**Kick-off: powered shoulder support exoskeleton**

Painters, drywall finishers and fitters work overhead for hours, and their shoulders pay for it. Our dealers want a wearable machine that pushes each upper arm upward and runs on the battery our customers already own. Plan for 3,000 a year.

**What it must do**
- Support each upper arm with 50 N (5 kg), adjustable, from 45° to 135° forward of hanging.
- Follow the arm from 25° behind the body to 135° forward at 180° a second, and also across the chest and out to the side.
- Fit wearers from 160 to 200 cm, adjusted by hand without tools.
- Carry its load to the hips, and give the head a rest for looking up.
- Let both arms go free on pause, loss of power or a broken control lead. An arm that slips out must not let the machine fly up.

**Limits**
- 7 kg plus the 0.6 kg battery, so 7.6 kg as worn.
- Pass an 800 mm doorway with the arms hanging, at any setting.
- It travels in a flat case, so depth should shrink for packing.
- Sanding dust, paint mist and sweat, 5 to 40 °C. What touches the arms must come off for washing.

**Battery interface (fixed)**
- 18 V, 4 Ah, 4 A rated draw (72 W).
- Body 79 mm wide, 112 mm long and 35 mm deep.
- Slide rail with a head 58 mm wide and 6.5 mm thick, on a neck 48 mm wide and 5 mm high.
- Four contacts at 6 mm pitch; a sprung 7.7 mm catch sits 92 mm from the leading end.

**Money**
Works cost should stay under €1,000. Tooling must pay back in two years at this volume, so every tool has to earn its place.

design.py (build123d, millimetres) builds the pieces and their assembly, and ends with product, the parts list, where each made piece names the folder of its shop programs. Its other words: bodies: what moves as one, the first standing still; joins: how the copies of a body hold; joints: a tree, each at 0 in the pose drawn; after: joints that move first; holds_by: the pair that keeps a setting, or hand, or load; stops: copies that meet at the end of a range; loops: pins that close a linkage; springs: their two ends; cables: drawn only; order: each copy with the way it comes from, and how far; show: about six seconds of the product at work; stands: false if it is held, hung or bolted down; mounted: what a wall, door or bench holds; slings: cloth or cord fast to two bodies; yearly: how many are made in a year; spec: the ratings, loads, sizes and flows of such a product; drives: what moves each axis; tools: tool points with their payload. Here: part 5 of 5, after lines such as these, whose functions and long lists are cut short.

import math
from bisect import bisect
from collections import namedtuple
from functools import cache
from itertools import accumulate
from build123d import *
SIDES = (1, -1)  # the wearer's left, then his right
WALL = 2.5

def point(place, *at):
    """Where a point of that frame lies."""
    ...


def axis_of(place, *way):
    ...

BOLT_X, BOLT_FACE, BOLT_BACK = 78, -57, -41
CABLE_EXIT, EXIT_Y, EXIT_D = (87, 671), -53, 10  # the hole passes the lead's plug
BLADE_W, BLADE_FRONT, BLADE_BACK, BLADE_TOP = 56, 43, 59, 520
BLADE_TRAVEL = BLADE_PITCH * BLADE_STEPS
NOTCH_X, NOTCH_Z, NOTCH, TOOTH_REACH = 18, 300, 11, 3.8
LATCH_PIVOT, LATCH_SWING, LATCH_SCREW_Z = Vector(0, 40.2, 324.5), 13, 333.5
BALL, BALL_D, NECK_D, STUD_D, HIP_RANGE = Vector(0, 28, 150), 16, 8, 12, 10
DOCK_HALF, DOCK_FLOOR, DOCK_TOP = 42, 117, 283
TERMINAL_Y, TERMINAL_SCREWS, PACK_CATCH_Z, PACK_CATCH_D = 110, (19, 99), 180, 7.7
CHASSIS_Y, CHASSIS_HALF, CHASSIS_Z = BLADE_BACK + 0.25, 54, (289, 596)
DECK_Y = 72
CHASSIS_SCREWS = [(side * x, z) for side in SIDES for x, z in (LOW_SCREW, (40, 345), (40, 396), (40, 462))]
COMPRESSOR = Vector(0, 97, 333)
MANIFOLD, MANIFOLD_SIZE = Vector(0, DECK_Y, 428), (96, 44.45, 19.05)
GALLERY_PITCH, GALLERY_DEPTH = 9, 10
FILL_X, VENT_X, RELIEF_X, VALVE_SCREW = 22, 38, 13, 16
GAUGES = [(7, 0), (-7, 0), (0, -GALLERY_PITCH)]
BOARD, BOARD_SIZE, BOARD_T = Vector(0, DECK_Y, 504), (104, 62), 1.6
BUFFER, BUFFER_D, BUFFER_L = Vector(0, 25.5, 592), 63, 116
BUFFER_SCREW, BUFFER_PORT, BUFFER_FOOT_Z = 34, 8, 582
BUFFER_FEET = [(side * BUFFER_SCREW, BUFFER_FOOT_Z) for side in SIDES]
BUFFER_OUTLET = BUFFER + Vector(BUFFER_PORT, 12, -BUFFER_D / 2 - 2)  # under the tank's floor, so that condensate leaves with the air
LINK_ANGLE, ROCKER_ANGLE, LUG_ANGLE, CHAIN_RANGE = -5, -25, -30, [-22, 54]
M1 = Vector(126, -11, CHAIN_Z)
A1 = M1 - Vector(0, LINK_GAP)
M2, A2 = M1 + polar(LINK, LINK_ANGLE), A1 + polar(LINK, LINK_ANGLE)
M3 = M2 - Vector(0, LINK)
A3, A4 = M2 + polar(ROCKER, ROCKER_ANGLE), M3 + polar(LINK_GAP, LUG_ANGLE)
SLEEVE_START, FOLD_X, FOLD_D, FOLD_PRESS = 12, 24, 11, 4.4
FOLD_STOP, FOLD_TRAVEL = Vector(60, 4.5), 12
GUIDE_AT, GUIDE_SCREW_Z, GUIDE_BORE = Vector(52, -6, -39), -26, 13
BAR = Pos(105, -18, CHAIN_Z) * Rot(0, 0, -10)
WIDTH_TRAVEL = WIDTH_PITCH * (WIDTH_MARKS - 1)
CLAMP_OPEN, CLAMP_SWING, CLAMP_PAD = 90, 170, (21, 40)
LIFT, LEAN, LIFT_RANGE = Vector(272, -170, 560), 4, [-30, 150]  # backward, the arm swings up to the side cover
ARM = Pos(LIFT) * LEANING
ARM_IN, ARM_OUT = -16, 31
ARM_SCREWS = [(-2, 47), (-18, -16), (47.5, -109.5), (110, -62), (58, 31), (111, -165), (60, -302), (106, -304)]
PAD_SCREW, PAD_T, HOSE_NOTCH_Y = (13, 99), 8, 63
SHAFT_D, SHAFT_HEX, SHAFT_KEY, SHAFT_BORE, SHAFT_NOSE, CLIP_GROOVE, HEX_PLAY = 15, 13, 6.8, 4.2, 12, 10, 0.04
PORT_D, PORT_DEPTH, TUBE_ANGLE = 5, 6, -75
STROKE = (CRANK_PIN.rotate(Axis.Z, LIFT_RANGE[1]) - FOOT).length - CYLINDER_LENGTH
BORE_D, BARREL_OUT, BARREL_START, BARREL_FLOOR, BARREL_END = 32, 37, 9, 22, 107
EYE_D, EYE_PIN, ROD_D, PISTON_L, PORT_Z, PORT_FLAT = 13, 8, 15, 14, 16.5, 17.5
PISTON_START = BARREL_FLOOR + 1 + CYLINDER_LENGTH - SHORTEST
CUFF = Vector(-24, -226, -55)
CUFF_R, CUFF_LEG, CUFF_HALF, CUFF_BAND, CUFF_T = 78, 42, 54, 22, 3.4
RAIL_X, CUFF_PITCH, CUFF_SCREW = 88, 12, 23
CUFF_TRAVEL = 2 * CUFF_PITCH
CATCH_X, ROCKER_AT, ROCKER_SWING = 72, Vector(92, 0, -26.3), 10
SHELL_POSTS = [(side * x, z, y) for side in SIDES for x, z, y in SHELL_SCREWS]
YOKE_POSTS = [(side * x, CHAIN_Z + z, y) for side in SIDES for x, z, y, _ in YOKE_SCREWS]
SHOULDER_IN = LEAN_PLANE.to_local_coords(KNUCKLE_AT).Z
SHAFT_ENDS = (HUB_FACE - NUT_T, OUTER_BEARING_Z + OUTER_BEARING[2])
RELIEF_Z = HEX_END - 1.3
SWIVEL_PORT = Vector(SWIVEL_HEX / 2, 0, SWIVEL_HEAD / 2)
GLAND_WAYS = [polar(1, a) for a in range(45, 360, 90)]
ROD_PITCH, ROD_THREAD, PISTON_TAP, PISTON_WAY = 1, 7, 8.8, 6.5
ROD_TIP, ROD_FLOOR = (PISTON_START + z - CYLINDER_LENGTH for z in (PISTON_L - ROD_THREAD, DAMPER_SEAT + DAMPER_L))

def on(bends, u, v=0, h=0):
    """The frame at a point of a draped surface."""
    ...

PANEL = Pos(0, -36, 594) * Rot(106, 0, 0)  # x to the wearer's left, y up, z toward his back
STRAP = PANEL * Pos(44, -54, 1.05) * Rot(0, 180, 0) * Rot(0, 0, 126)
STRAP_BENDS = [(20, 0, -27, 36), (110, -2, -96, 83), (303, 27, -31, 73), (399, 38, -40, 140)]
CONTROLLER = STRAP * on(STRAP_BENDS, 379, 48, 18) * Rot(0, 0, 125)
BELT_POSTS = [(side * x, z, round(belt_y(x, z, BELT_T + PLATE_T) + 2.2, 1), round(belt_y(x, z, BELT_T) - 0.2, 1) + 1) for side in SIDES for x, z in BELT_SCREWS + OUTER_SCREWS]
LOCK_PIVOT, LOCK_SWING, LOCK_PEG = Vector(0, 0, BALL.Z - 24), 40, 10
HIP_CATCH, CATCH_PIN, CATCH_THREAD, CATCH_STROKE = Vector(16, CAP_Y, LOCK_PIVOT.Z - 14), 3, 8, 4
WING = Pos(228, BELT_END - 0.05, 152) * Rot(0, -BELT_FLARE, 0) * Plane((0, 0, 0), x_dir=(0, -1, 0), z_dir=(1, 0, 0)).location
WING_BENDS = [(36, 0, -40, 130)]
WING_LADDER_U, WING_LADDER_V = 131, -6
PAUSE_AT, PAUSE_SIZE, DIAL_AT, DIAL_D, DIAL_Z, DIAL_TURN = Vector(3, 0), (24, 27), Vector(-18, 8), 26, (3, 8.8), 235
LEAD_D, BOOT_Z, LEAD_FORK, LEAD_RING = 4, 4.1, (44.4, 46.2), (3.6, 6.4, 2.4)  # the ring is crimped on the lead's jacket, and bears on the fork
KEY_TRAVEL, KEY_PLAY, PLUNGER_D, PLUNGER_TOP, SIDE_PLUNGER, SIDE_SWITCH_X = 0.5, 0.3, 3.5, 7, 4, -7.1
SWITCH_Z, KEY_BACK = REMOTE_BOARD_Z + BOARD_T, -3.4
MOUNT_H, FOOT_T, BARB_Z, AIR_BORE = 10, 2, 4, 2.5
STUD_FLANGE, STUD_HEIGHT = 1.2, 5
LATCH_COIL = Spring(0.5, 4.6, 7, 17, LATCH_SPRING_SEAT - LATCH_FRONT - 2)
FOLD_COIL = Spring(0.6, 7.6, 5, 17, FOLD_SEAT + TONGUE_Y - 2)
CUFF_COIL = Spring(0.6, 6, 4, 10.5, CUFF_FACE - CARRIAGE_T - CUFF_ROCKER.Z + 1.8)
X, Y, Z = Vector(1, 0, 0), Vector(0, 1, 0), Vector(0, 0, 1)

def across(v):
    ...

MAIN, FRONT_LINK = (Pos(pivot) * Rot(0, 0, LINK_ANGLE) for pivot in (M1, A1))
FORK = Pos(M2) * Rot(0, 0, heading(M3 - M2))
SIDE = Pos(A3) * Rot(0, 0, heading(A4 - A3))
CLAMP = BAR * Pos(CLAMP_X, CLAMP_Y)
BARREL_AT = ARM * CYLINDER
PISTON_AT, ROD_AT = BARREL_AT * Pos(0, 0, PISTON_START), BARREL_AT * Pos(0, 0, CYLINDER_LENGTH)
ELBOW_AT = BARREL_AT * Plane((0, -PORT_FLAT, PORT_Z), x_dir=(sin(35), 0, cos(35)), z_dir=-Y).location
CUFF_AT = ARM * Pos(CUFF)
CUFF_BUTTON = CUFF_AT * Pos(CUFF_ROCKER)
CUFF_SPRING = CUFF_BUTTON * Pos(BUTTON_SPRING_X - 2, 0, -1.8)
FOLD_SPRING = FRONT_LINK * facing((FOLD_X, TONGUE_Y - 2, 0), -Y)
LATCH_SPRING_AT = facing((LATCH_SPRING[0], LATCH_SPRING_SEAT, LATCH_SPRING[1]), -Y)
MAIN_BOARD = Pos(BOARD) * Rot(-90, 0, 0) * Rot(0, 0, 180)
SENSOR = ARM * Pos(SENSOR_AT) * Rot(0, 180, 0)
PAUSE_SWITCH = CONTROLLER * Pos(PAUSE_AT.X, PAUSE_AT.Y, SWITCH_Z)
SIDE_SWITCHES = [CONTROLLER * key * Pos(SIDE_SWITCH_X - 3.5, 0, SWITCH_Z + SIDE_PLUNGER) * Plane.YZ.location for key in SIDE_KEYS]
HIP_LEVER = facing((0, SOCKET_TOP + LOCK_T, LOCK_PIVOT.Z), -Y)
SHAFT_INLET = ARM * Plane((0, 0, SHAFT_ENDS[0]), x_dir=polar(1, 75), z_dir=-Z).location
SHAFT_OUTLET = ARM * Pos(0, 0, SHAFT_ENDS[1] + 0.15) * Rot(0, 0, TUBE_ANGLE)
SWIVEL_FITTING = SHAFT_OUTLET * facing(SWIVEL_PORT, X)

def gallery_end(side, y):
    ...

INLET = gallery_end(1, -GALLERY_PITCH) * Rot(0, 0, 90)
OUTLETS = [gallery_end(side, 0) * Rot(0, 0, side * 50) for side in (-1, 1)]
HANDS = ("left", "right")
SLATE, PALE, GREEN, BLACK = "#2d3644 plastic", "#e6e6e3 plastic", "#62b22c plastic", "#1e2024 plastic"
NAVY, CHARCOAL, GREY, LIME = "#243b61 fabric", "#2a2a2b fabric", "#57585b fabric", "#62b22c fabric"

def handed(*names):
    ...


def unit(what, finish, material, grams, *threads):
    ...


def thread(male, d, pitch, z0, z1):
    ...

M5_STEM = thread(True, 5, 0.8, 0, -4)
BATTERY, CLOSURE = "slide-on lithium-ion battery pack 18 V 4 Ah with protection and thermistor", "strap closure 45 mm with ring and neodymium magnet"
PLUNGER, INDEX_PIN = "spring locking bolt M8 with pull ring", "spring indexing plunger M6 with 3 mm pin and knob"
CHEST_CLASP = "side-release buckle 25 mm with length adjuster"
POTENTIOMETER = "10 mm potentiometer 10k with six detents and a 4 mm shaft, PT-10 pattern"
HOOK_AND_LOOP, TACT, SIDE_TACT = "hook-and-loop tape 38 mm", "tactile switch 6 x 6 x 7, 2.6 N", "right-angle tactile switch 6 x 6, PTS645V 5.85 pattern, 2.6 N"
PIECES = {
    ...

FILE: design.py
    "Air buffer": unit("aluminium air tank 0.3 l 16 bar with two push-in ports, one at its lowest point, and two M4 bosses", "aluminium", "aluminium", 165,
                       *({**thread(False, 4, 0.7, 0, 0), "from": [x, CHASSIS_Y - BUFFER.Y, z - BUFFER.Z], "to": [x, CHASSIS_Y - BUFFER.Y - 7, z - BUFFER.Z]} for x, z in BUFFER_FEET)),
    "Fill valve": unit("fast-switching solenoid valve 2/2 normally closed 10 bar 18 V 2.5 W", BLACK, "PBT-GF30", 38),
    "Vent valve": unit("fast-switching solenoid valve 2/2 normally open 10 bar 18 V 2.5 W", BLACK, "PBT-GF30", 38),
    "Pressure sensor": unit("pressure sensor 0-10 bar 5 V M5", "stainless steel", "stainless steel 304", 8, M5_STEM),
    "Relief valve": unit("relief valve 9 bar M5", "brass", "brass", 8, M5_STEM), "Tank relief valve": unit("relief valve 10 bar M5", "brass", "brass", 8, M5_STEM),
    "Silencer": unit("sintered silencer M5", "brass", "brass", 3, M5_STEM),
    "Breather": unit("sintered breather filter M5", "brass", "brass", 3, M5_STEM),
    **dict.fromkeys(("Manifold fitting", "Swivel fitting"), unit("push-in fitting M5 for 4 mm tube", "nickel", "brass", 4, M5_STEM)),
    "Cylinder elbow": unit("push-in swivel elbow M5 for 4 mm tube", "nickel", "brass", 5, M5_STEM),
    "Shaft elbow": unit("barbed elbow M5 for 4 x 2.5 mm tube", "nickel", "brass", 3, M5_STEM),
    "Lead ring": unit("crimp ring for the strain relief of a 4 mm cable", "brass", "brass", 0.4),
    "Grommet": unit("split strain-relief grommet for 4 mm cable in a 10 mm hole", "black rubber", "rubber", 0.6),
    "Pause switch": unit(TACT, BLACK, "PA6", 0.3), "Pause plunger": unit(TACT, BLACK, "PA6", 0.1),
    "Side switch": unit(SIDE_TACT, BLACK, "PA6", 0.3), "Side plunger": unit(SIDE_TACT, BLACK, "PA6", 0.1),
    "Locking bolt": unit(PLUNGER, "stainless steel", "stainless steel 304", 14, thread(True, 8, 1.25, 0, BOLT_FACE - BOLT_BACK)),
    "Catch body": unit(INDEX_PIN, "stainless steel", "stainless steel 304", 2, thread(True, 6, 1, CATCH_THREAD, 0)), "Catch pin": unit(INDEX_PIN, BLACK, "stainless steel 304", 2),
    "Pull ring": unit(PLUNGER, "stainless steel", "stainless steel 304", 1),
    "Cuff ring": unit(CLOSURE, "stainless steel", "stainless steel 304", 7), "Cuff closure": unit(CLOSURE, BLACK, "PA6", 12),
    "Closure stud": unit("steel stud M3 for a magnetic closure", "zinc steel", "steel", 3, thread(False, 3, 0.5, 0, STUD_HEIGHT)),
    "Press stud": unit("press stud 13 mm, cap and socket", BLACK, "acetal (POM)", 0.8), "Stud post": unit("press stud 13 mm, sew-on post", BLACK, "acetal (POM)", 0.2),
    **{name: unit(f"corded rail piping 6 mm with woven flange, 230 long, {hand}", NAVY, "fabric", 5) for name, hand in zip(handed("piping"), HANDS)},
    "Chest keeper": unit("elastic webbing keeper 25 mm", CHARCOAL, "fabric", 0.5),
    "Chest slider": unit("sternum strap rail clip 25 mm", BLACK, "acetal (POM)", 4),
    "Chest buckle socket": unit(CHEST_CLASP, BLACK, "acetal (POM)", 6), "Chest buckle prongs": unit(CHEST_CLASP, GREEN, "acetal (POM)", 5),
    "Hip buckle socket": unit("side-release buckle 38 mm", BLACK, "acetal (POM)", 15), "Hip buckle prongs": unit("side-release buckle 38 mm", GREEN, "acetal (POM)", 12),
    "Ladder lock": unit("ladder lock 38 mm", BLACK, "acetal (POM)", 8),
    "Keeper": unit("elastic webbing keeper 38 mm", LIME, "fabric", 1),
    "Dial potentiometer": unit(POTENTIOMETER, BLACK, "PBT-GF30", 1.5), "Dial shaft": unit(POTENTIOMETER, BLACK, "PBT-GF30", 0.3),
}
# The threads that turn or shake are set with thread locker: shaft nut, damper rod, clamp screws and mount screws; in the piston it also seals the thread.
PIECES["Belt screw"]["finish"] = "blackened steel"
PIECES["Clinch nut"].update(material="stainless steel 420", finish="stainless steel")  # the hardened kind, made for stainless sheet
PIECES["Piston rod"]["threads"] = [thread(True, ROD_D, ROD_PITCH, ROD_TIP + ROD_THREAD + 1, ROD_TIP)]
PIECES["Lift shaft"]["threads"] = [thread(True, SHAFT_NOSE, 1, SHAFT_ENDS[0], RELIEF_Z)]
for name in ("Guide ring", "Wave washer"):
    PIECES[name]["flexible"] = True
PIECES["Piston"]["threads"] = [thread(False, ROD_D, ROD_PITCH, PISTON_L, PISTON_L - PISTON_TAP)]


def copies(name, count):
    return [f"{name}-{k + 1}" for k in range(count)]


def first(*names):
    return [f"{name}-1" for name in names]


def put(what, way, travel=40, **more):
    return {"put": [what] if isinstance(what, str) else what, "from": list(Vector(way).normalized()), "travel": travel, **more}


def lead(what, *moves):
    """Brings a copy in by several straight moves, given from its place outward."""
    return {"put": [what], "path": [list(move) for move in moves]}


def start(copy):
    return {"put": [copy]}


def threaded(*what):
    return [{"put": [copy], "in_place": "threaded"} for copy in what]


def group(name, *steps):
    return {"group": name, "steps": list(steps)}

class Side:
    """The copies, joints and assembly steps of one shoulder chain, arm and half of the textiles."""

    def __init__(self, hand):
        self.hand, self.index = hand, HANDS.index(hand)

    def __call__(self, name, k=0, each=1):
        return f"{self.hand.title()} {name}-1" if name[0].islower() else f"{name}-{self.index * each + k + 1}"

    def all(self, name, each, *picks):
        return [self(name, k, each) for k in picks or range(each)]

    def each(self, *names):
        return [self(name) for name in names]

    def name(self, what):
        return f"{self.hand} {what}"

    def vector(self, v):
        return across(Vector(v)) if self.index else Vector(v)

    def way(self, place, *local):
        return self.vector(axis_of(place, *local))

    def at(self, place, *local):
        return list(self.vector(point(place, *local)))

    def joint(self, name, kind, on_body, moves, at, axis, span, **more):
        axis = self.vector(axis) * (-1 if self.index and kind == "hinge" else 1)
        return {"name": self.name(name), "type": kind, "on": on_body if on_body == "frame" else self.name(on_body), "moves": self.name(moves),
                "at": list(self.vector(at)), "axis": list(axis), **({"range": span} if span else {}), **more}

    def loop(self, a, b, at, axis):
        return {"between": [self.name(a), self.name(b)], "at": list(self.vector(at)), "axis": list(self.vector(axis))}

    def bushes(self, name, *pivots):
        return self.all(name, 10 if name == "Long bush" else 4, *(2 * p + k for p in pivots for k in (0, 1)))

    def bodies(s):
        return {s.name(name): members for name, members in {
            "slider": [s("Slider"), *s.all("Slider pin", 2)],
            "clamp lever": [s("Clamp lever")],
            "main link": [*s.each("Main link", "rear cover", "Hose guide", "Guide screw"), *s.all("Rear cover screw", 2), *s.bushes("Long bush", 0, 1), *s.bushes("Short bush", 0)],
            "tongue": [*s.each("Link tongue", "Fold spring"), *s.bushes("Long bush", 2)],
            "fold button": [s("Fold button")],
            "front link": [*s.each("Link sleeve", "Fold pin"), *s.bushes("Long bush", 3)],
            "fork link": [s("Fork link"), *s.all("Fork pin", 3)],
            "side link": [*s.each("Side link", "side cover"), *(c for name in ("Lug pin", "Lug clip", "Clinch nut", "Side cover screw") for c in s.all(name, 2))],
            "shoulder": [*s.each("shoulder piece", "shoulder plate", "Plate screw", "Lift shaft", "Large bearing inner", "Small bearing inner", "Crank", "Crank pin", "Sensor board",
                                 "Shaft elbow", "Swivel seal", "Crank clip", "Shaft nut", "Shaft clip", "Crank shim"), *s.all("Sensor screw", 2), *s.bushes("Long bush", 4), *s.bushes("Short bush", 1)],
            "arm": [*s.each("inner shell", "outer shell", "Large bearing outer", "Small bearing outer", "Ring magnet", "Rotary stem", "Swivel fitting", "Foot pin"),
                    *s.all("Bumper", 2), *s.all("Arm screw", len(ARM_SCREWS))],
            "barrel": [*s.each("Cylinder barrel", "Cylinder gland", "Cylinder elbow", "Breather", "Rod seal", "Gland seal", "Damper rod"), *s.all("Gland screw", len(GLAND_WAYS)), s("Eye bush", 0, 2)],
            "rod": [*s.each("Piston rod", "Piston", "Piston seal", "Guide ring", "Damper tube"), s("Eye bush", 1, 2)],
            "cuff": [*s.each("Cuff shell", "Cuff nut", "Button pin", "Button spring", "cuff pad", "Cuff cover", "Cuff facing", "Cuff mesh", "Cuff strap", "Strap hook tape", "Strap loop tape", "Cuff ring", "Cuff closure",
                             "Closure stud", "Stud screw", "Pull tab"), *(c for name in ("Cuff screw", "Hook tape", "Loop tape") for c in s.all(name, 2))],
            "cuff button": [s("Cuff button")],
        }.items()}

    def belt(s):
        return [*s.each("belt wing", "wing cover", "wing sleeve", "wing anchor", "hip strap", "outer plate"), *s.all("Tool loop", 2), f"Ladder lock-{3 + s.index}", f"Keeper-{3 + s.index}"]

    def joins(s):
        ladder, wing_ladder = f"Ladder lock-{1 + s.index}", f"Ladder lock-{3 + s.index}"
        owners = [("Long bush", 0, "Main link"), ("Long bush", 1, "Main link"), ("Long bush", 2, "Link tongue"), ("Long bush", 3, "Link sleeve"), ("Long bush", 4, "shoulder piece"),
                  ("Short bush", 0, "Main link"), ("Short bush", 1, "shoulder piece")]
        pressed = [(bush, s(link)) for name, pivot, link in owners for bush in s.bushes(name, pivot)]
        pressed += [(c, s(owner)) for name, each, owner in (("Slider pin", 2, "Slider"), ("Fork pin", 3, "Fork link"), ("Clinch nut", 2, "Side link")) for c in s.all(name, each)]
        pressed += [(s(a), s(b)) for a, b in (("Large bearing outer", "inner shell"), ("Large bearing inner", "Lift shaft"), ("Small bearing inner", "Lift shaft"),
                                              ("Button pin", "Cuff shell"), ("Fold pin", "Link sleeve"), ("Crank pin", "Crank"))]
        pressed += [(s("Eye bush", 0, 2), s("Cylinder barrel")), (s("Eye bush", 1, 2), s("Piston rod"))]
        sewn = [(s(a), s(b)) for a, b in (("neck trim", "strap cover"), ("piping", "strap cover"), ("lifter", "strap cover"), ("lifter keeper", "lifter"), ("hanger", "strap cover"),
                                          ("end webbing", "strap cover"), ("wing sleeve", "wing cover"), ("wing anchor", "wing cover"), ("Cuff strap", "Cuff cover"), ("Cuff strap", "Cuff facing"),
                                          ("Pull tab", "Cuff closure"), ("hanger", "Harness clip"), ("chest strap", "Chest slider"))]
        sewn += [(s("strap cover"), "Back panel-1"), (s("Panel loop"), "Back panel-1"), (s("wing cover"), "Belt cloth-1"), (s("lower strap"), "Belt cloth-1"),
                 *((loop, s("wing cover")) for loop in s.all("Tool loop", 2)), (s("end webbing"), ladder), (s("wing anchor"), wing_ladder),
                 (s("hip strap"), f"Hip buckle {('socket', 'prongs')[s.index]}-1")]
        sewn += [(s(tape), s("Cuff strap")) for tape in ("Strap hook tape", "Strap loop tape")]
        # The webbing is wound round its ladder lock's bar, and slips only when that is tipped up; the keeper is an elastic band round the tail.
        hitched = [(s("lower strap"), ladder), (s("hip strap"), wing_ladder), (f"Keeper-{1 + s.index}", s("lower strap")), (f"Keeper-{3 + s.index}", s("hip strap"))]
        # Cloth is laminated to its foam.
        glued = [(s(a), s(b)) for a, b in (("strap cover", "shoulder pad"), ("pad binding", "shoulder pad"), ("wing cover", "belt wing"), ("Cuff cover", "cuff pad"), ("Cuff facing", "cuff pad"), ("Cuff mesh", "cuff pad"), ("Ring magnet", "inner shell"))]
        glued += [(pad, s("inner shell")) for pad in s.all("Bumper", 2)]
        glued += [(patch, s(owner)) for name, owner in (("Hook tape", "Cuff shell"), ("Loop tape", "cuff pad")) for patch in s.all(name, 2)]
        return [[a, b, how] for how, pairs in (("press", pressed), ("sew", sewn), ("tie", hitched), ("glue", glued), ("magnet", [s.each("Cuff closure", "Closure stud")]),
                                                 ("snap", [s.each("Chest slider", "piping")])) for a, b in pairs]

    def joints(s):
        lift_axis = -axis_of(ARM, 0, 0, 1)
        return [
            s.joint("clamp", "hinge", "frame", "clamp lever", CLAMP.position, -Z, [0, CLAMP_SWING], holds_by=s.each("Clamp lever", "Clamp pad")),
            s.joint("width", "slide", "frame", "slider", BAR.position, axis_of(BAR, 1, 0, 0), [0, WIDTH_TRAVEL], after={s.name("clamp"): CLAMP_OPEN},
                    holds_by=s.each("Clamp pad", "Slider")),
            s.joint("chain", "hinge", "slider", "main link", M1, Z, CHAIN_RANGE, after={s.name("fold"): 0}, holds_by="hand"),
            s.joint("fold catch", "slide", "tongue", "fold button", FOLD_SPRING.position, axis_of(FRONT_LINK, 0, 1, 0), [0, FOLD_PRESS]),
            s.joint("fold", "slide", "tongue", "front link", FOLD_SPRING.position, axis_of(FRONT_LINK, 1, 0, 0), [0, FOLD_TRAVEL],
                    after={s.name("chain"): CHAIN_RANGE[1], s.name("fold catch"): FOLD_PRESS}, holds_by=s.each("Fold button", "Link sleeve")),
            s.joint("front pivot", "hinge", "slider", "tongue", A1, Z, None),
            s.joint("fork pivot", "hinge", "main link", "fork link", M2, Z, None),
            s.joint("horn pivot", "hinge", "main link", "side link", A3, Z, None),
            s.joint("shoulder pivot", "hinge", "fork link", "shoulder", M3, Z, None),
            s.joint("lift", "hinge", "shoulder", "arm", LIFT, lift_axis, LIFT_RANGE),
            s.joint("cylinder foot", "hinge", "arm", "barrel", BARREL_AT.position, lift_axis, None),
            s.joint("stroke", "slide", "barrel", "rod", PISTON_AT.position, axis_of(BARREL_AT, 0, 0, 1), [BARREL_FLOOR - PISTON_START, STROKE]),
            s.joint("cuff catch", "hinge", "cuff", "cuff button", CUFF_BUTTON.position, -axis_of(ARM, 0, 1, 0), [0, ROCKER_SWING]),
            s.joint("cuff position", "slide", "arm", "cuff", point(ARM, RAIL_X, CUFF.Y, ARM_IN), axis_of(ARM, 0, -1, 0), [-CUFF_TRAVEL, CUFF_TRAVEL],
                    after={s.name("cuff catch"): ROCKER_SWING}, holds_by=s.each("Cuff button", "inner shell")),
        ]

    def loops(s):
        return [s.loop("front link", "fork link", A2, Z), s.loop("side link", "shoulder", A4, Z), s.loop("rod", "shoulder", ROD_AT.position, axis_of(ARM, 0, 0, 1))]

    def stops(s):
        return [{"joint": s.name(joint), "at": at, "between": s.each(a, b)} for joint, at, a, b in (
            ("width", 0, "Slider", "Clamp screw"), ("width", WIDTH_TRAVEL, "Slider", "Clamp screw"),
            ("fold catch", 0, "Fold button", "Link sleeve"), ("fold catch", FOLD_PRESS, "Fold button", "Link tongue"),
            ("fold", 0, "Link sleeve", "Link tongue"), ("fold", FOLD_TRAVEL, "Fold pin", "Link tongue"),
            ("cuff position", -CUFF_TRAVEL, "Cuff nut", "inner shell"), ("cuff position", CUFF_TRAVEL, "Cuff nut", "inner shell"))] + [
            {"joint": s.name("lift"), "at": at, "between": [s("Crank"), pad]} for at, pad in zip(LIFT_RANGE, s.all("Bumper", 2))]

    def springs(s):
        return [{"copy": s("Latch spring"), "from": ["frame", s.at(LATCH_SPRING_AT)], "to": ["latch", s.at(LATCH_SPRING_AT, 0, 0, LATCH_COIL.fitted)]},
                {"copy": s("Fold spring"), "from": [s.name("tongue"), s.at(FOLD_SPRING)], "to": [s.name("fold button"), s.at(FOLD_SPRING, 0, 0, FOLD_COIL.fitted)]},
                {"copy": s("Button spring"), "from": [s.name("cuff"), s.at(CUFF_SPRING, 0, 0, CUFF_COIL.fitted)], "to": [s.name("cuff button"), s.at(CUFF_SPRING)]}]

    def bushed(s, name, *pivots):
        both_ends = s.bushes(name, *pivots)
        return [put(both_ends[::2], Z, 20), put(both_ends[1::2], -Z, 20)]

    def arm_steps(s):
        out, up, stroke, n = s.way(ARM, 0, 0, 1), s.way(ARM, 0, 1, 0), s.way(BARREL_AT, 0, 0, 1), s.name
        return [
            group(n("piston"), start(s("Piston")), put(s("Piston seal"), -stroke, 12), put(s("Guide ring"), stroke, 12)),
            group(n("gland"), start(s("Cylinder gland")), put(s("Rod seal"), -stroke, 12), put(s("Gland seal"), -stroke, 12), put(s("Breather"), stroke, 12)),
            group(n("rod"), start(s("Piston rod")), put(s("Eye bush", 1, 2), out, 15), put(s.each("Damper tube", "Damper rod"), -stroke, 90), put("@" + n("piston"), -stroke, 30)),
            group(n("cylinder"), start(s("Cylinder barrel")), put(s("Eye bush", 0, 2), out, 15), put(s("Cylinder elbow"), s.way(ELBOW_AT, 0, 0, 1), 10), put("@" + n("rod"), stroke, 100),
                  put("@" + n("gland"), stroke, 60),
                  *(put(screw, s.way(BARREL_AT, *way), 12) for screw, way in zip(s.all("Gland screw", len(GLAND_WAYS)), GLAND_WAYS))),
            group(n("crank"), start(s("Crank")), put(s("Crank pin"), out)),
            group(n("swivel"), start(s("Rotary stem")), put(s("Swivel fitting"), s.way(SWIVEL_FITTING, 0, 0, 1), 10)),
            group(n("carriage"), start(s("Cuff shell")), put(s("Button spring"), -out, 12), put(s("Cuff button"), -out, 14), put(s("Button pin"), up, 40),
                  put(s("Closure stud"), out, 15), put(s("Stud screw"), -out, 15), *(put(s("Hook tape", k, 2), -out * side, 10) for k, side in enumerate(SIDES))),
            group(n("arm"), start(s("inner shell")), put(s("Ring magnet"), -out, 10), put(s.all("Bumper", 2), out, 25),
                  put(s.each("Large bearing inner", "Large bearing outer"), out), put(s("Lift shaft"), -out, 50), put(s("Crank shim"), out), put("@" + n("crank"), out),
                  lead(s("Shaft clip"), up * 16, out * 40), put(s.each("Small bearing inner", "Small bearing outer"), out, 20),
                  put(s("Swivel seal"), out, 10), put("@" + n("swivel"), out, 15), put(s("Foot pin"), out), put("@" + n("cylinder"), out, 50),
                  lead(s("Crank clip"), s.way(ARM, 9, 0, 0), out * 20),
                  put(s("Cuff nut"), out), put(s("outer shell"), out), put(s.all("Arm screw", len(ARM_SCREWS)), -out), put("@" + n("carriage"), -out, 20),
                  put(s.all("Cuff screw", 2), -out, 15)),
        ]

    def chain_steps(s):
        n, out, up, link, ahead = s.name, s.way(ARM, 0, 0, 1), s.way(ARM, 0, 1, 0), s.way(MAIN, 1, 0, 0), s.way(MAIN, 0, -1, 0)
        aside, wide = s.way(SIDE, 0, 1, 0), s.vector(X)
        return [
            group(n("main link"), start(s("Main link")), *s.bushed("Long bush", 0, 1), *s.bushed("Short bush", 0)),
            group(n("tongue"), start(s("Link tongue")), *s.bushed("Long bush", 2), put(s("Fold spring"), ahead, 20), put(s("Fold button"), ahead, 20)),
            group(n("sleeve"), start(s("Link sleeve")), *s.bushed("Long bush", 3)),
            group(n("front link"), start("@" + n("tongue")), put("@" + n("sleeve"), link, 70, aside={s("Fold button"): list(ahead * -FOLD_PRESS)}), put(s("Fold pin"), Z)),
            group(n("shoulder"), start(s("shoulder piece")), *s.bushed("Long bush", 4), *s.bushed("Short bush", 1)),
            group(n("side link"), start(s("Side link")), put(s.all("Clinch nut", 2), -aside, 25)),
            group(n("rear cover"), start(s("rear cover")), put(s("Hose guide"), ahead), put(s("Guide screw"), ahead)),
            group(n("chain"), start(s("Slider")), put("@" + n("main link"), link), put("@" + n("front link"), link), put(s.all("Slider pin", 2), Z, 80), put(s("Fork link"), -Y, 70),
                  put(s.all("Fork pin", 3, 0, 1), Z, 60), put("@" + n("shoulder"), -Y), put(s("Fork pin", 2, 3), Z, 60), put("@" + n("side link"), aside), put(s.all("Lug pin", 2), Z),
                  put(s.all("Lug clip", 2), aside, 20), put("@" + n("arm"), out), put(s("Shaft nut"), -out, 15), put(s("Shaft elbow"), -out, 15), put(s("Sensor board"), -out, 15),
                  put(s.all("Sensor screw", 2), -out, 15), put(s("shoulder plate"), -out, 15),
                  put(s("Plate screw"), -out, 15), put(s("side cover"), wide, 60), put(s.all("Side cover screw", 2), aside, 20), put("@" + n("rear cover"), -ahead, 60),
                  put(s.all("Rear cover screw", 2), -ahead, 30)),
            group(n("clamp"), start(s("Clamp lever")), put(s("Clamp pin"), Z, 50)),
        ]

    def gib_steps(s):
        back = s.way(BAR, 0, 1, 0)
        return [put(s.all("Slider gib", 2), back), put(s.all("Gib screw", 4), back)]

    def clamp_steps(s):
        back = s.way(BAR, 0, 1, 0)
        return [put(s("Clamp pad"), back), put("@" + s.name("clamp"), back), put(s("Clamp screw"), back, 60)]

    def cuff_sewing(s):
        n, ahead, out = s.name, s.way(ARM, -1, 0, 0), s.way(ARM, 0, 0, 1)
        return [group(n("closure"), {"put": s.each("Cuff ring", "Cuff closure")}, put(s("Pull tab"), out, 10)),
                group(n("cuff strap"), start(s("Cuff strap")), *(put(s(name), Z, 130) for name in ("Strap loop tape", "Strap hook tape", "Cuff facing", "Cuff cover"))),
                group(n("cuff pad"), start(s("cuff pad")), put(s("Cuff mesh"), ahead, 120), *(put(s("Loop tape", k, 2), out * side, 10) for k, side in enumerate(SIDES)),
                      put("@" + n("cuff strap"), Z, 130))]

    def cuff_steps(s):
        """The sewn pad is drawn over the band like a sleeve, and its strap is led through the closure's ring."""
        return [{"put": ["@" + s.name("cuff pad")], "along": s("Cuff shell")}, put("@" + s.name("closure"), s.way(ARM, 0, 0, 1), 15)]

    def sewn_on(s, names, u, v, bends=STRAP_BENDS, place=STRAP, travel=40):
        """Lays patches on a draped piece, along its normal at one point."""
        return [put(s(name) if "-" not in name else name, s.way(place * on(bends, u, v), 0, 0, 1), travel) for name in names]

    def strap_steps(s):
        n, ladder = s.name, f"Ladder lock-{1 + s.index}"
        extras = [*s.sewn_on(["Lifter pocket-1"], 200, 0)] if s.index else [*s.sewn_on(first("Stud post", "Cable sleeve", "Press stud"), 279, 3),
                                                                         *s.sewn_on([*copies("Controller band", 2), "Controller loop-1"], 420, 90)]
        return [group(n("strap"), start(s("pad binding")), *s.sewn_on(["shoulder pad", "strap cover"], 220, 0, travel=300), *s.sewn_on(["neck trim"], 200, 0), *s.sewn_on(["piping"], 420, 50),
                      *s.sewn_on(["lifter", "lifter keeper"], 300, 30), *extras, *s.sewn_on(["Chest slider"], 398, 12),
                      *s.sewn_on([ladder], 540, 200), put(s("Harness clip"), Z), *threaded(s("end webbing"), s("hanger")))]

    def wing_steps(s):
        ladder = f"Ladder lock-{3 + s.index}"
        return [put(s("belt wing"), -Y), *s.sewn_on(["wing cover", "wing sleeve", *s.all("Tool loop", 2)], 70, 0, WING_BENDS, WING), *s.sewn_on([ladder], WING_LADDER_U, 0, WING_BENDS, WING),
                *threaded(s("wing anchor"), s("hip strap"), f"Keeper-{3 + s.index}")]


LEFT, RIGHT = TWO = Side("left"), Side("right")
FACE = axis_of(CONTROLLER, 0, 0, 1)
PANEL_FACE = axis_of(PANEL, 0, 0, 1)
# name, cap, plunger, switch and its place
KEYS = [("pause", *first("Pause key", "Pause plunger", "Pause switch"), PAUSE_SWITCH),
        *((name, f"Side key-{k}", f"Side plunger-{k}", f"Side switch-{k}", SIDE_SWITCHES[k - 1]) for k, name in enumerate(("profile", "power"), 1))]
ORDER = [
    *(step for s in TWO for step in (*s.arm_steps(), *s.chain_steps(), *s.strap_steps(), *s.cuff_sewing())),
    group("chassis", start("Chassis-1"), put(copies("Rubber mount", 3), Y), put(copies("Mount nut", 3), -Y), put("Air buffer-1", -Y), put(copies("Buffer screw", 2), Y)),
    group("valve unit", start("Manifold-1"), put([*copies("Fill valve", 2), *copies("Vent valve", 2), *copies("Pressure sensor", 2), "Tank relief valve-1"], Y),
          put(copies("Valve screw", 8), Y), put(["Manifold fitting-1", "Manifold fitting-3", "Silencer-1"], -X), put("Pressure sensor-3", X),
          put(["Manifold fitting-2", "Silencer-2"], X), put(copies("Relief valve", 2), Z)),
    group("dock", start("Battery dock-1"), put("Battery terminal-1", Z), put(copies("Terminal screw", 2), Z)),
    group("rear shell", start("Rear shell-1"), put("@dock", -Y, 100), put(copies("Dock screw", 2), -Y)),
    group("headrest", start("Headrest carrier-1"), put("Headrest-1", Z - Y)),
    group("controller board", start("Controller board-1"), put(first("Dial potentiometer", "Dial shaft"), FACE), *(put([switch, stem], FACE) for _, _, stem, switch, _ in KEYS),
          put("Force dial-1", FACE), *(put(cap, axis_of(place, 0, 0, 1), 15) for _, cap, _, _, place in KEYS)),
    group("controller", start("Controller front-1"), put("Light guide-1", -FACE), put(first("Cable boot", "Lead ring"), -FACE), put("@controller board", -FACE), put("Controller back-1", -FACE),
          put(copies("Controller screw", 3), -FACE)),
    # All seams are sewn on loose textiles, before a plate is screwed to them or they are hung on the machine.
    group("harness", start("Back panel-1"), put("Handle-1", -PANEL_FACE + Z), put("Handle grip-1", Z), *threaded(*copies("Panel loop", 2)), put(first("Panel binding", "Panel hem"), PANEL_FACE),
          put("Back pad-1", PANEL_FACE), put("@left strap", X, 200), put("@right strap", -X, 200), put(first("Chest buckle socket", "Chest buckle prongs"), -Y),
          *threaded(*first(*handed("chest strap"), "Chest keeper"))),
    group("sewn belt", start("Belt cloth-1"), *threaded(*first(*handed("lower strap"))), put("Hip pad-1", -Y, 140), put("Upper belt binding-1", Z), put("Lower belt binding-1", -Z),
          put(first("Hip buckle socket", "Hip buckle prongs"), -Y), *LEFT.wing_steps(), *RIGHT.wing_steps()),
    group("belt plate", start("Belt plate-1"), put(copies("Belt insert", len(BELT_POSTS)), -Y)),
    group("belt", start("@sewn belt"), put("@belt plate", Y), put(first("Middle plate", "Left outer plate", "Right outer plate"), -Y), put(copies("Belt screw", len(BELT_POSTS)), -Y),
          put("Ball ring-1", Y), put("Ball stud-1", Y), put("Hip lever-1", Y), put("Wave washer-1", Y), put("Socket cap-1", Y), put(copies("Cap screw", 3), Y),
          put(first("Catch body", "Catch pin"), Y)),
    group("latch", start("Latch bracket-1"), put("Blade latch-1", -Y), put("Latch pin-1", X), put("Latch tab-1", -Y)),
    start("Front shell-1"), put("Grommet-1", -Y, 10), put(copies("Latch spring", 2), -Y), put("@latch", -Y), put("Bracket screw-1", Y),
    put("Yoke-1", Y, 60), put(copies("Yoke screw", len(YOKE_POSTS)), Y), *LEFT.gib_steps(), *RIGHT.gib_steps(),
    put("Spine blade-1", Y, 90), put("@chassis", Y, 70), put(copies("Chassis screw", len(CHASSIS_SCREWS)), Y),
    put("Compressor-1", Y, 70), put(copies("Mount screw", 3), Y), put("@valve unit", Y, 70), put(copies("Manifold screw", 2), Y),
    put("Main board-1", Y), put(copies("Board screw", 4), Y),
    # Each chain brings its tube and its sensor lead, and the controller's lead is led in through the grommet. All are plugged in before the rear shell closes over them.
    *(put("@" + s.name("chain"), s.way(BAR, 1, 0, 0), 120) for s in TWO), put("@rear shell", Y, 130), put(copies("Shell screw", len(SHELL_POSTS)), -Y, 90),
    *LEFT.clamp_steps(), *RIGHT.clamp_steps(), *LEFT.cuff_steps(), *RIGHT.cuff_steps(),
    lead("@harness", Z * -19, Y * -120), put([*copies("Locking bolt", 2), *copies("Pull ring", 2)], -Y, 20),
    # The belt brings its lower straps, which are then led through the harness's ladder locks.
    put("@belt", -Y, 30), put("Stud pin-1", X, 60), *threaded(*copies("Keeper", 2)),
    lead("@controller", axis_of(CONTROLLER, 0, 27, 0), FACE * 40), put("@headrest", -Y), put(["Battery-1", "Battery catch-1", *copies("Battery button", 2)], -Z, 130),
]

# Plugs on the main board and on the two small boards, x and y
PLUGS = {"battery": (-15, -24), "compressor": (13, -24), "controller": (-20, 25), "angle": (36, 25), "fill": (27, -24), "vent": (37, -24), "pressure": (28, 10), "supply": (14, 25)}
PLUG_HEIGHT, SENSOR_PLUG, REMOTE_PLUG = 7, (0, 7), (0, 36)


def cable(d, finish, *points):
    return {"d": d, "finish": finish, "through": [[body, list(Vector(at)), list(Vector(way).normalized())] for body, at, way in points]}


def inside(*points):
    return [("frame", at, way) for at, way in points]


def plug(name, side=1):
    """The end of a cable that comes down on a plug of the main board."""
    return "frame", point(MAIN_BOARD, side * PLUGS[name][0], PLUGS[name][1], BOARD_T + PLUG_HEIGHT), -Y


def lead_to_board(d, at, way, name, side=1, aside=0):
    start_at, end = Vector(at) + X * aside, plug(name, side)[1] + X * aside
    return cable(d, "black rubber", *inside((start_at, way), ((end.X, 115, end.Z - 8), Z - Y), (end, -Y)))


def side_cables(s):
    """The air tube and the sensor's cable of one arm, and the braided sleeve that they share along the chain."""
    local = lambda body, place, at, way: (body if body == "frame" else s.name(body), s.at(place, *at), s.way(place, *way))
    frame = lambda at, way: local("frame", Location(), at, way)
    chain = lambda dz: [frame((98, 15, 612.5 + dz), X), local("main link", MAIN * Pos(GUIDE_AT), (-30, 0, dz), X), local("main link", MAIN * Pos(GUIDE_AT), (20, 0, dz), X),
                        local("fork link", FORK, (45, 0, dz - 32), X), local("fork link", FORK, (88, 0, dz - 32), X)]
    notch = lambda dy: local("shoulder", ARM, (29, HOSE_NOTCH_Y + dy, SHOULDER_IN - 2.3), (-1, -0.2, 0))
    # Behind the chassis both lie in a bow, which pays out 90 mm as the slider is drawn out and the chain swings.
    bow = lambda dy: [frame((16, 88 + dy, 556), Z), frame((44, 68 + dy, 606), (0.8, -0.7, 0.3))]
    return [
        cable(4, "blue plastic", *(local("frame", OUTLETS[0], (0, 0, z), Z) for z in (7, 14)), frame((77, 87, 443), Z), frame((52, 106, 508), (-1, 0, 0.7)), *bow(2), *chain(1.6),
              notch(2), local("shoulder", ARM, (9, 36, SHOULDER_IN - 2.6), (-0.3, -1, 0)),
              local("shoulder", SHAFT_INLET, (9.5, 0, BARB_Z), -X)),
        cable(4, "blue plastic", *(local("arm", SWIVEL_FITTING, (0, 0, z), Z) for z in (7, 14)), local("barrel", BARREL_AT, (8, -19.3, 102), -Z), local("barrel", BARREL_AT, (13.5, -17, 55), -Z),
              *(local("barrel", ELBOW_AT, (x, 0, 7), -X) for x in (11, 4))),
        cable(2.5, "black rubber", (*plug("angle", -SIDES[s.index])[:2], Y), frame((29, 94, 539), (-0.7, 0, 1)), *bow(-2), *chain(-1.9),
              notch(-2.2), local("shoulder", SENSOR, (*SENSOR_PLUG, BOARD_T + 2), -Y)),
        cable(8, "#3a3a3c fabric", *chain(0)),
        *(lead_to_board(1.4, s.vector((x, DECK_Y + MANIFOLD_SIZE[2] + 30, MANIFOLD.Z + 11)), Z, name, -SIDES[s.index], pin)
          for x, name in ((FILL_X, "fill"), (VENT_X, "vent")) for pin in SIDES),
        lead_to_board(2, s.vector((GAUGES[0][0], DECK_Y + MANIFOLD_SIZE[2] + 22, MANIFOLD.Z)), Y, "pressure", -SIDES[s.index]),
    ]


def on_strap(u, v, h):
    place = STRAP * on(STRAP_BENDS, u, v, h)
    return place.position, axis_of(place, 1, 0.15, 0)


def in_controller(*points):
    return [(point(CONTROLLER, *at), axis_of(CONTROLLER, *way)) for at, way in points]


CONTROLLER_LEAD = [(*plug("controller")[:2], Y), *inside(
    ((44, 100, 532), (1, 0, 0.3)), ((68, 74, 550), (0.2, -1, 0.5)), ((68, 30, 568), (0, -1, 0.6)), ((68, -14, 603), (0, -1, 1)), ((67.7, -28, 632), (0, -0.1, 1)),
    ((69.5, -28, 657), (0.2, 0, 1)), ((78, -29.5, 668.5), (1, -0.4, 0.3)), ((CABLE_EXIT[0], EXIT_Y + 9, CABLE_EXIT[1]), -Y), ((CABLE_EXIT[0], EXIT_Y - 4, CABLE_EXIT[1]), -Y),
    on_strap(150, 20, 22), on_strap(220, 22, 12), on_strap(288, 30, 9), *in_controller(((0, 64, BOOT_Z), -Y), ((0, 41, BOOT_Z), -Y)))]

# Rails: the pack gives 18 V, 4 A through J1 and the fuse F1. The power key switches Q7 on, which enables the buck converter U1, and the processor holds it by Q8;
# switched off, nothing draws current. U1 gives 5 V, 0.15 A, and U2 3.3 V, 0.08 A, for the processor, the lean sensor U4, the radio A1 and the angle sensors.
# The drive rail, 18 V, 4 A, hangs on the series switch Q6, which the latch U5 holds on. The pause key, the power key, a broken controller lead or the watchdog U6
# clear that latch by wire: compressor and valves drop, and the vent valves open. Only a new pulse of the processor sets it again.
# Compressor, 18 V 3.3 A: switch Q1, plug J2, which also takes its thermistor. Fill and vent valves, 18 V 0.14 A each: Q2 to Q5, J3 to J6.
# Pressure sensors, 5 V: J7 to J9, divided down to the processor's inputs. Angle sensors, 3.3 V: J10 and J11, by a cable along each chain.
# Controller: J12, six cores: 5 V through the fuse F2, ground, a serial line, the stop line and the power key.
# Air: the tank is kept at 9 bar, above every setting. Each cylinder is regulated by itself to the pressure that the setting and its arm's angle ask for, at most 8 bar up to 45 degrees, easing to 6.6 bar by 90:
# its sensor is read, and its fill valve is pulsed as the arm rises, its vent valve as it sinks. An arm that rises at over 200 degrees a second is vented. Lifting both arms from 30 to 150 degrees at 6.6 bar takes 0.7 l of
# free air, which the tank holds between 9 and 6.6 bar; the compressor gives 5 l a minute.
# Tubes, 4 x 2.5 mm: polyamide 12 for the two at tank pressure, from the compressor and to the manifold; polyurethane from there to the cylinders.
CABLES = [
    *side_cables(LEFT), *side_cables(RIGHT),
    cable(4, "blue plastic", *inside((COMPRESSOR + Vector(3, 0, 50), -X), ((-40, 99, 388), -X), ((-64, 104, 420), (-0.2, 0, 1)), ((-48, 110, 486), (0.6, 0, 1)), ((-9, 100, 556), (0, -0.3, 1)),
                                     ((-BUFFER_PORT, CHASSIS_Y + 12, BUFFER_FOOT_Z), -Y), ((-BUFFER_PORT, CHASSIS_Y + 1, BUFFER_FOOT_Z), -Y))),
    cable(4, "blue plastic", *inside((BUFFER_OUTLET + Y, Y), ((BUFFER_PORT, CHASSIS_Y + 12, BUFFER_OUTLET.Z), Y), ((BUFFER_PORT, 112, 535), (-0.3, 0.6, -1)), ((-46, 119, 470), (-0.7, 0, -1)),
                                     ((-77, 93, 430), (0, -0.6, -1)), *((point(INLET, 0, 0, z), X) for z in (14, 7)))),
    cable(5, "black rubber", *inside(((0, TERMINAL_Y, DOCK_TOP + WALL + 10), Z), ((0, 128, 330), Z), ((5, 129, 440), Z), ((15, 106, 480), -Y)), plug("battery")),
    cable(4, "black rubber", *inside((COMPRESSOR + Vector(-46, 18, 0), Y), ((-41, 130, 356), (0.3, 0, 1)), ((-9, 130, 442), Z), ((-13, 106, 480), -Y)), plug("compressor")),
    cable(2, "black rubber", *inside((point(gallery_end(-1, -GALLERY_PITCH), 0, 0, 22), X), ((77.5, 91, 420), Y), ((52, 116, 470), -X), ((-14, 99, 527), -Y)), plug("supply")),
    cable(LEAD_D, "black rubber", *CONTROLLER_LEAD),
    # Past the crimp ring, where the jacket ends, the lead's cores lie in a slack loop to their plug. Of the six, supply and return are drawn
    *(cable(1, "black rubber", *CONTROLLER_LEAD, *inside(*in_controller(((-3.3, 36, 4.4 + k), -X), ((-6.6, 39.3, 3 + k), Y - Z * 0.6), ((-3.4, 42.6, SWITCH_Z + 2 + k), X),
                                                                        ((k, REMOTE_PLUG[1] + 3.5, SWITCH_Z + 2), -Y)))) for k in (0, 1.1)),
]

LOCKED = {s.name("fold"): 0 for s in TWO}

product = {
    "name": "Powered shoulder support exoskeleton",
    "yearly": 3000,

    "pieces": PIECES,
    "bodies": {
        "frame": first("Front shell", "Rear shell"),
        "blade": first("Spine blade", "Ball stud", "Stud pin"),
        "latch": first("Blade latch", "Latch tab"),
        "belt": [*first("Hip pad", "Belt cloth", "Catch body", "Upper belt binding", "Lower belt binding", "Hip buckle socket", "Hip buckle prongs", "Belt plate", "Middle plate", "Socket cap", "Wave washer", "Ball ring"),
                 *copies("Belt insert", len(BELT_POSTS)), *copies("Belt screw", len(BELT_POSTS)), *copies("Cap screw", 3), *LEFT.belt(), *RIGHT.belt()],
        "hip lever": ["Hip lever-1"], "hip catch": ["Catch pin-1"],
        "dial": first("Force dial", "Dial shaft"),
        **{f"{name} key": [cap, stem] for name, cap, stem, *_ in KEYS},
        **LEFT.bodies(), **RIGHT.bodies(),
    },
    "joins": [
        *LEFT.joins(), *RIGHT.joins(),
        *([*first(a, b), how] for a, b, how in (
            ("Stud pin", "Spine blade", "press"), ("Latch tab", "Blade latch", "sew"), ("Battery catch", "Battery dock", "snap"),
            ("Headrest carrier", "Front shell", "snap"), ("Headrest", "Headrest carrier", "glue"),
            ("Dial potentiometer", "Controller board", "solder"), ("Controller back", "Controller loop", "snap"), ("Light guide", "Controller front", "glue"),
            ("Controller loop", "Left lifter", "sew"),
            ("Cable sleeve", "Left strap cover", "sew"), ("Press stud", "Cable sleeve", "sew"), ("Stud post", "Left strap cover", "sew"), ("Press stud", "Stud post", "snap"),
            ("Left chest strap", "Chest buckle socket", "sew"), ("Right chest strap", "Chest buckle prongs", "tie"), ("Chest keeper", "Right chest strap", "tie"),
            ("Lifter pocket", "Right lifter", "sew"), ("Back pad", "Back panel", "glue"),
            ("Panel binding", "Back panel", "sew"), ("Panel hem", "Back panel", "sew"), ("Handle", "Back panel", "sew"), ("Handle grip", "Handle", "glue"),
            ("Belt cloth", "Hip pad", "glue"), ("Upper belt binding", "Hip pad", "glue"), ("Lower belt binding", "Hip pad", "glue"))),
        *([band, "Left strap cover-1", "sew"] for band in copies("Controller band", 2)),
        *([switch, "Controller board-1", "solder"] for _, _, _, switch, _ in KEYS),
        *([insert, "Belt plate-1", "press"] for insert in copies("Belt insert", len(BELT_POSTS))),  # knurled, and melted in
    ],
    "joints": [
        {"name": "blade latch", "type": "hinge", "on": "frame", "moves": "latch", "at": list(LATCH_PIVOT), "axis": [-1, 0, 0], "range": [0, LATCH_SWING]},
        {"name": "back length", "type": "slide", "on": "frame", "moves": "blade", "at": [0, BLADE_BACK, NOTCH_Z], "axis": [0, 0, -1], "range": [0, BLADE_TRAVEL],
         "after": {"blade latch": LATCH_SWING}, "holds_by": first("Blade latch", "Spine blade")},
        # The ring only damps the ball: the wearer holds the belt, and off him it sags until its straps are taut
        {"name": "hip", "type": "ball", "on": "blade", "moves": "belt", "at": list(BALL), "axis": [0, 1, 0], "holds_by": first("Ball ring", "Ball stud"),
         "range": {way: [-HIP_RANGE, HIP_RANGE] for way in ("tilt", "lean", "turn")}},
        {"name": "hip lock", "type": "hinge", "on": "belt", "moves": "hip lever", "at": list(HIP_LEVER.position), "axis": [0, 1, 0], "range": [0, LOCK_SWING],
         "after": {"hip catch": CATCH_STROKE}, "holds_by": first("Catch pin", "Hip lever")},
        {"name": "hip catch", "type": "slide", "on": "belt", "moves": "hip catch", "at": list(HIP_CATCH), "axis": [0, 1, 0], "range": [0, CATCH_STROKE],
         "holds_by": first("Catch body", "Catch pin")},
        {"name": "force", "type": "hinge", "on": "frame", "moves": "dial", "at": list(point(CONTROLLER, *DIAL_AT)), "axis": list(FACE), "range": [0, DIAL_TURN],
         "holds_by": first("Dial potentiometer", "Dial shaft")},
        # Only the key has the play below 0; its plunger stays in the switch
        *({"name": name, "type": "slide", "on": "frame", "moves": f"{name} key", "at": list(place.position), "axis": list(axis_of(place, 0, 0, -1)), "range": [-KEY_PLAY, KEY_TRAVEL],
           "holds_by": [switch, stem]} for name, _, stem, switch, place in KEYS),
        *LEFT.joints(), *RIGHT.joints(),
    ],
    "loops": [*LEFT.loops(), *RIGHT.loops()],
    "stops": [*({"joint": "back length", "at": at, "between": first("Spine blade", "Chassis")} for at in (0, BLADE_TRAVEL)), *LEFT.stops(), *RIGHT.stops(),
              *({"joint": "hip catch", "at": at, "between": first("Catch pin", "Catch body")} for at in (0, CATCH_STROKE)),
              *({"joint": name, "at": at, "between": pair} for name, cap, stem, switch, _ in KEYS for at, pair in ((-KEY_PLAY, [cap, "Controller front-1"]), (KEY_TRAVEL, [stem, switch])))],
    "springs": [*LEFT.springs(), *RIGHT.springs()],
    "slings": [[s("lower strap"), "frame", "belt"] for s in TWO],
    # 32 mm bore on a 30 mm crank, less friction: at the highest setting 10 N m at 45 degrees, with 8 bar, and with 6.6 bar 14 from 90 to 105 degrees, 13 at 120 and 9 at 150.
    # 8 bar at 90 degrees would give 17 N m.
    # The speed limiter lets the rated speed pass, and holds an arm that has slipped its cuff to 0.14 m/s at the piston.
    "drives": [{"joint": s.name("lift"), "by": s.each("Cylinder barrel", "Piston"), "rated": 14, "peak": 17, "speed": 180} for s in TWO],
    "tools": [{"on": s("Cuff shell"), "at": s.at(CUFF_AT, CUFF_R, 0, 0), "payload_kg": 5} for s in TWO],
    "cables": CABLES,
    "order": ORDER,
    "show": [
        {"move": {"power": KEY_TRAVEL}, "seconds": 0.2},
        {"move": {"power": 0, "force": 150}, "seconds": 0.4},
        {"move": {"left lift": 90, "right lift": 90, "left chain": 20, "right chain": 20, **LOCKED}, "seconds": 1.5},
        {"move": {"left lift": 145, "right lift": 120, "left chain": 35, "right chain": -10, "hip.turn": 6, **LOCKED}, "seconds": 1.3},
        {"move": {"left lift": 120, "right lift": 145, "left chain": -10, "right chain": 35, "hip.turn": -6, **LOCKED}, "seconds": 1.3},
        {"move": {"left lift": 0, "right lift": 0, "left chain": 0, "right chain": 0, "hip.turn": 0, **LOCKED}, "seconds": 1.6},
    ],
    "stands": False,
    "mounted": first("Back pad"),  # it is worn: the back pad and the belt lie on the wearer
    "spec": {
        "grams": 7600,  # 7 kg and the battery
        "volts": 18, "watts": 72,
        "loads": [load for s in TWO for load in ({"in": s("Cylinder barrel"), "bar": 9}, {"on": s("Cuff shell"), "newtons": 50, "way": [0, 1, 0], "at": s.at(CUFF_AT, CUFF_R, 0, 0)})],
        # through each lift shaft into the arm, and from the cylinder's port to the piston
        "flows": [{"of": "air", "bar": 9, "in": mouths[0], "out": mouths[1], "bore": 2} for s in TWO for mouths in (
            [s.at(SHAFT_INLET, 0, 0, -PORT_DEPTH + 1), s.at(SHAFT_OUTLET, 0, 0, SWIVEL_PORT.Z)], [s.at(ELBOW_AT, 0, 0, -6), s.at(BARREL_AT, 0, -5.5, BARREL_FLOOR - 1)])],
    },
}
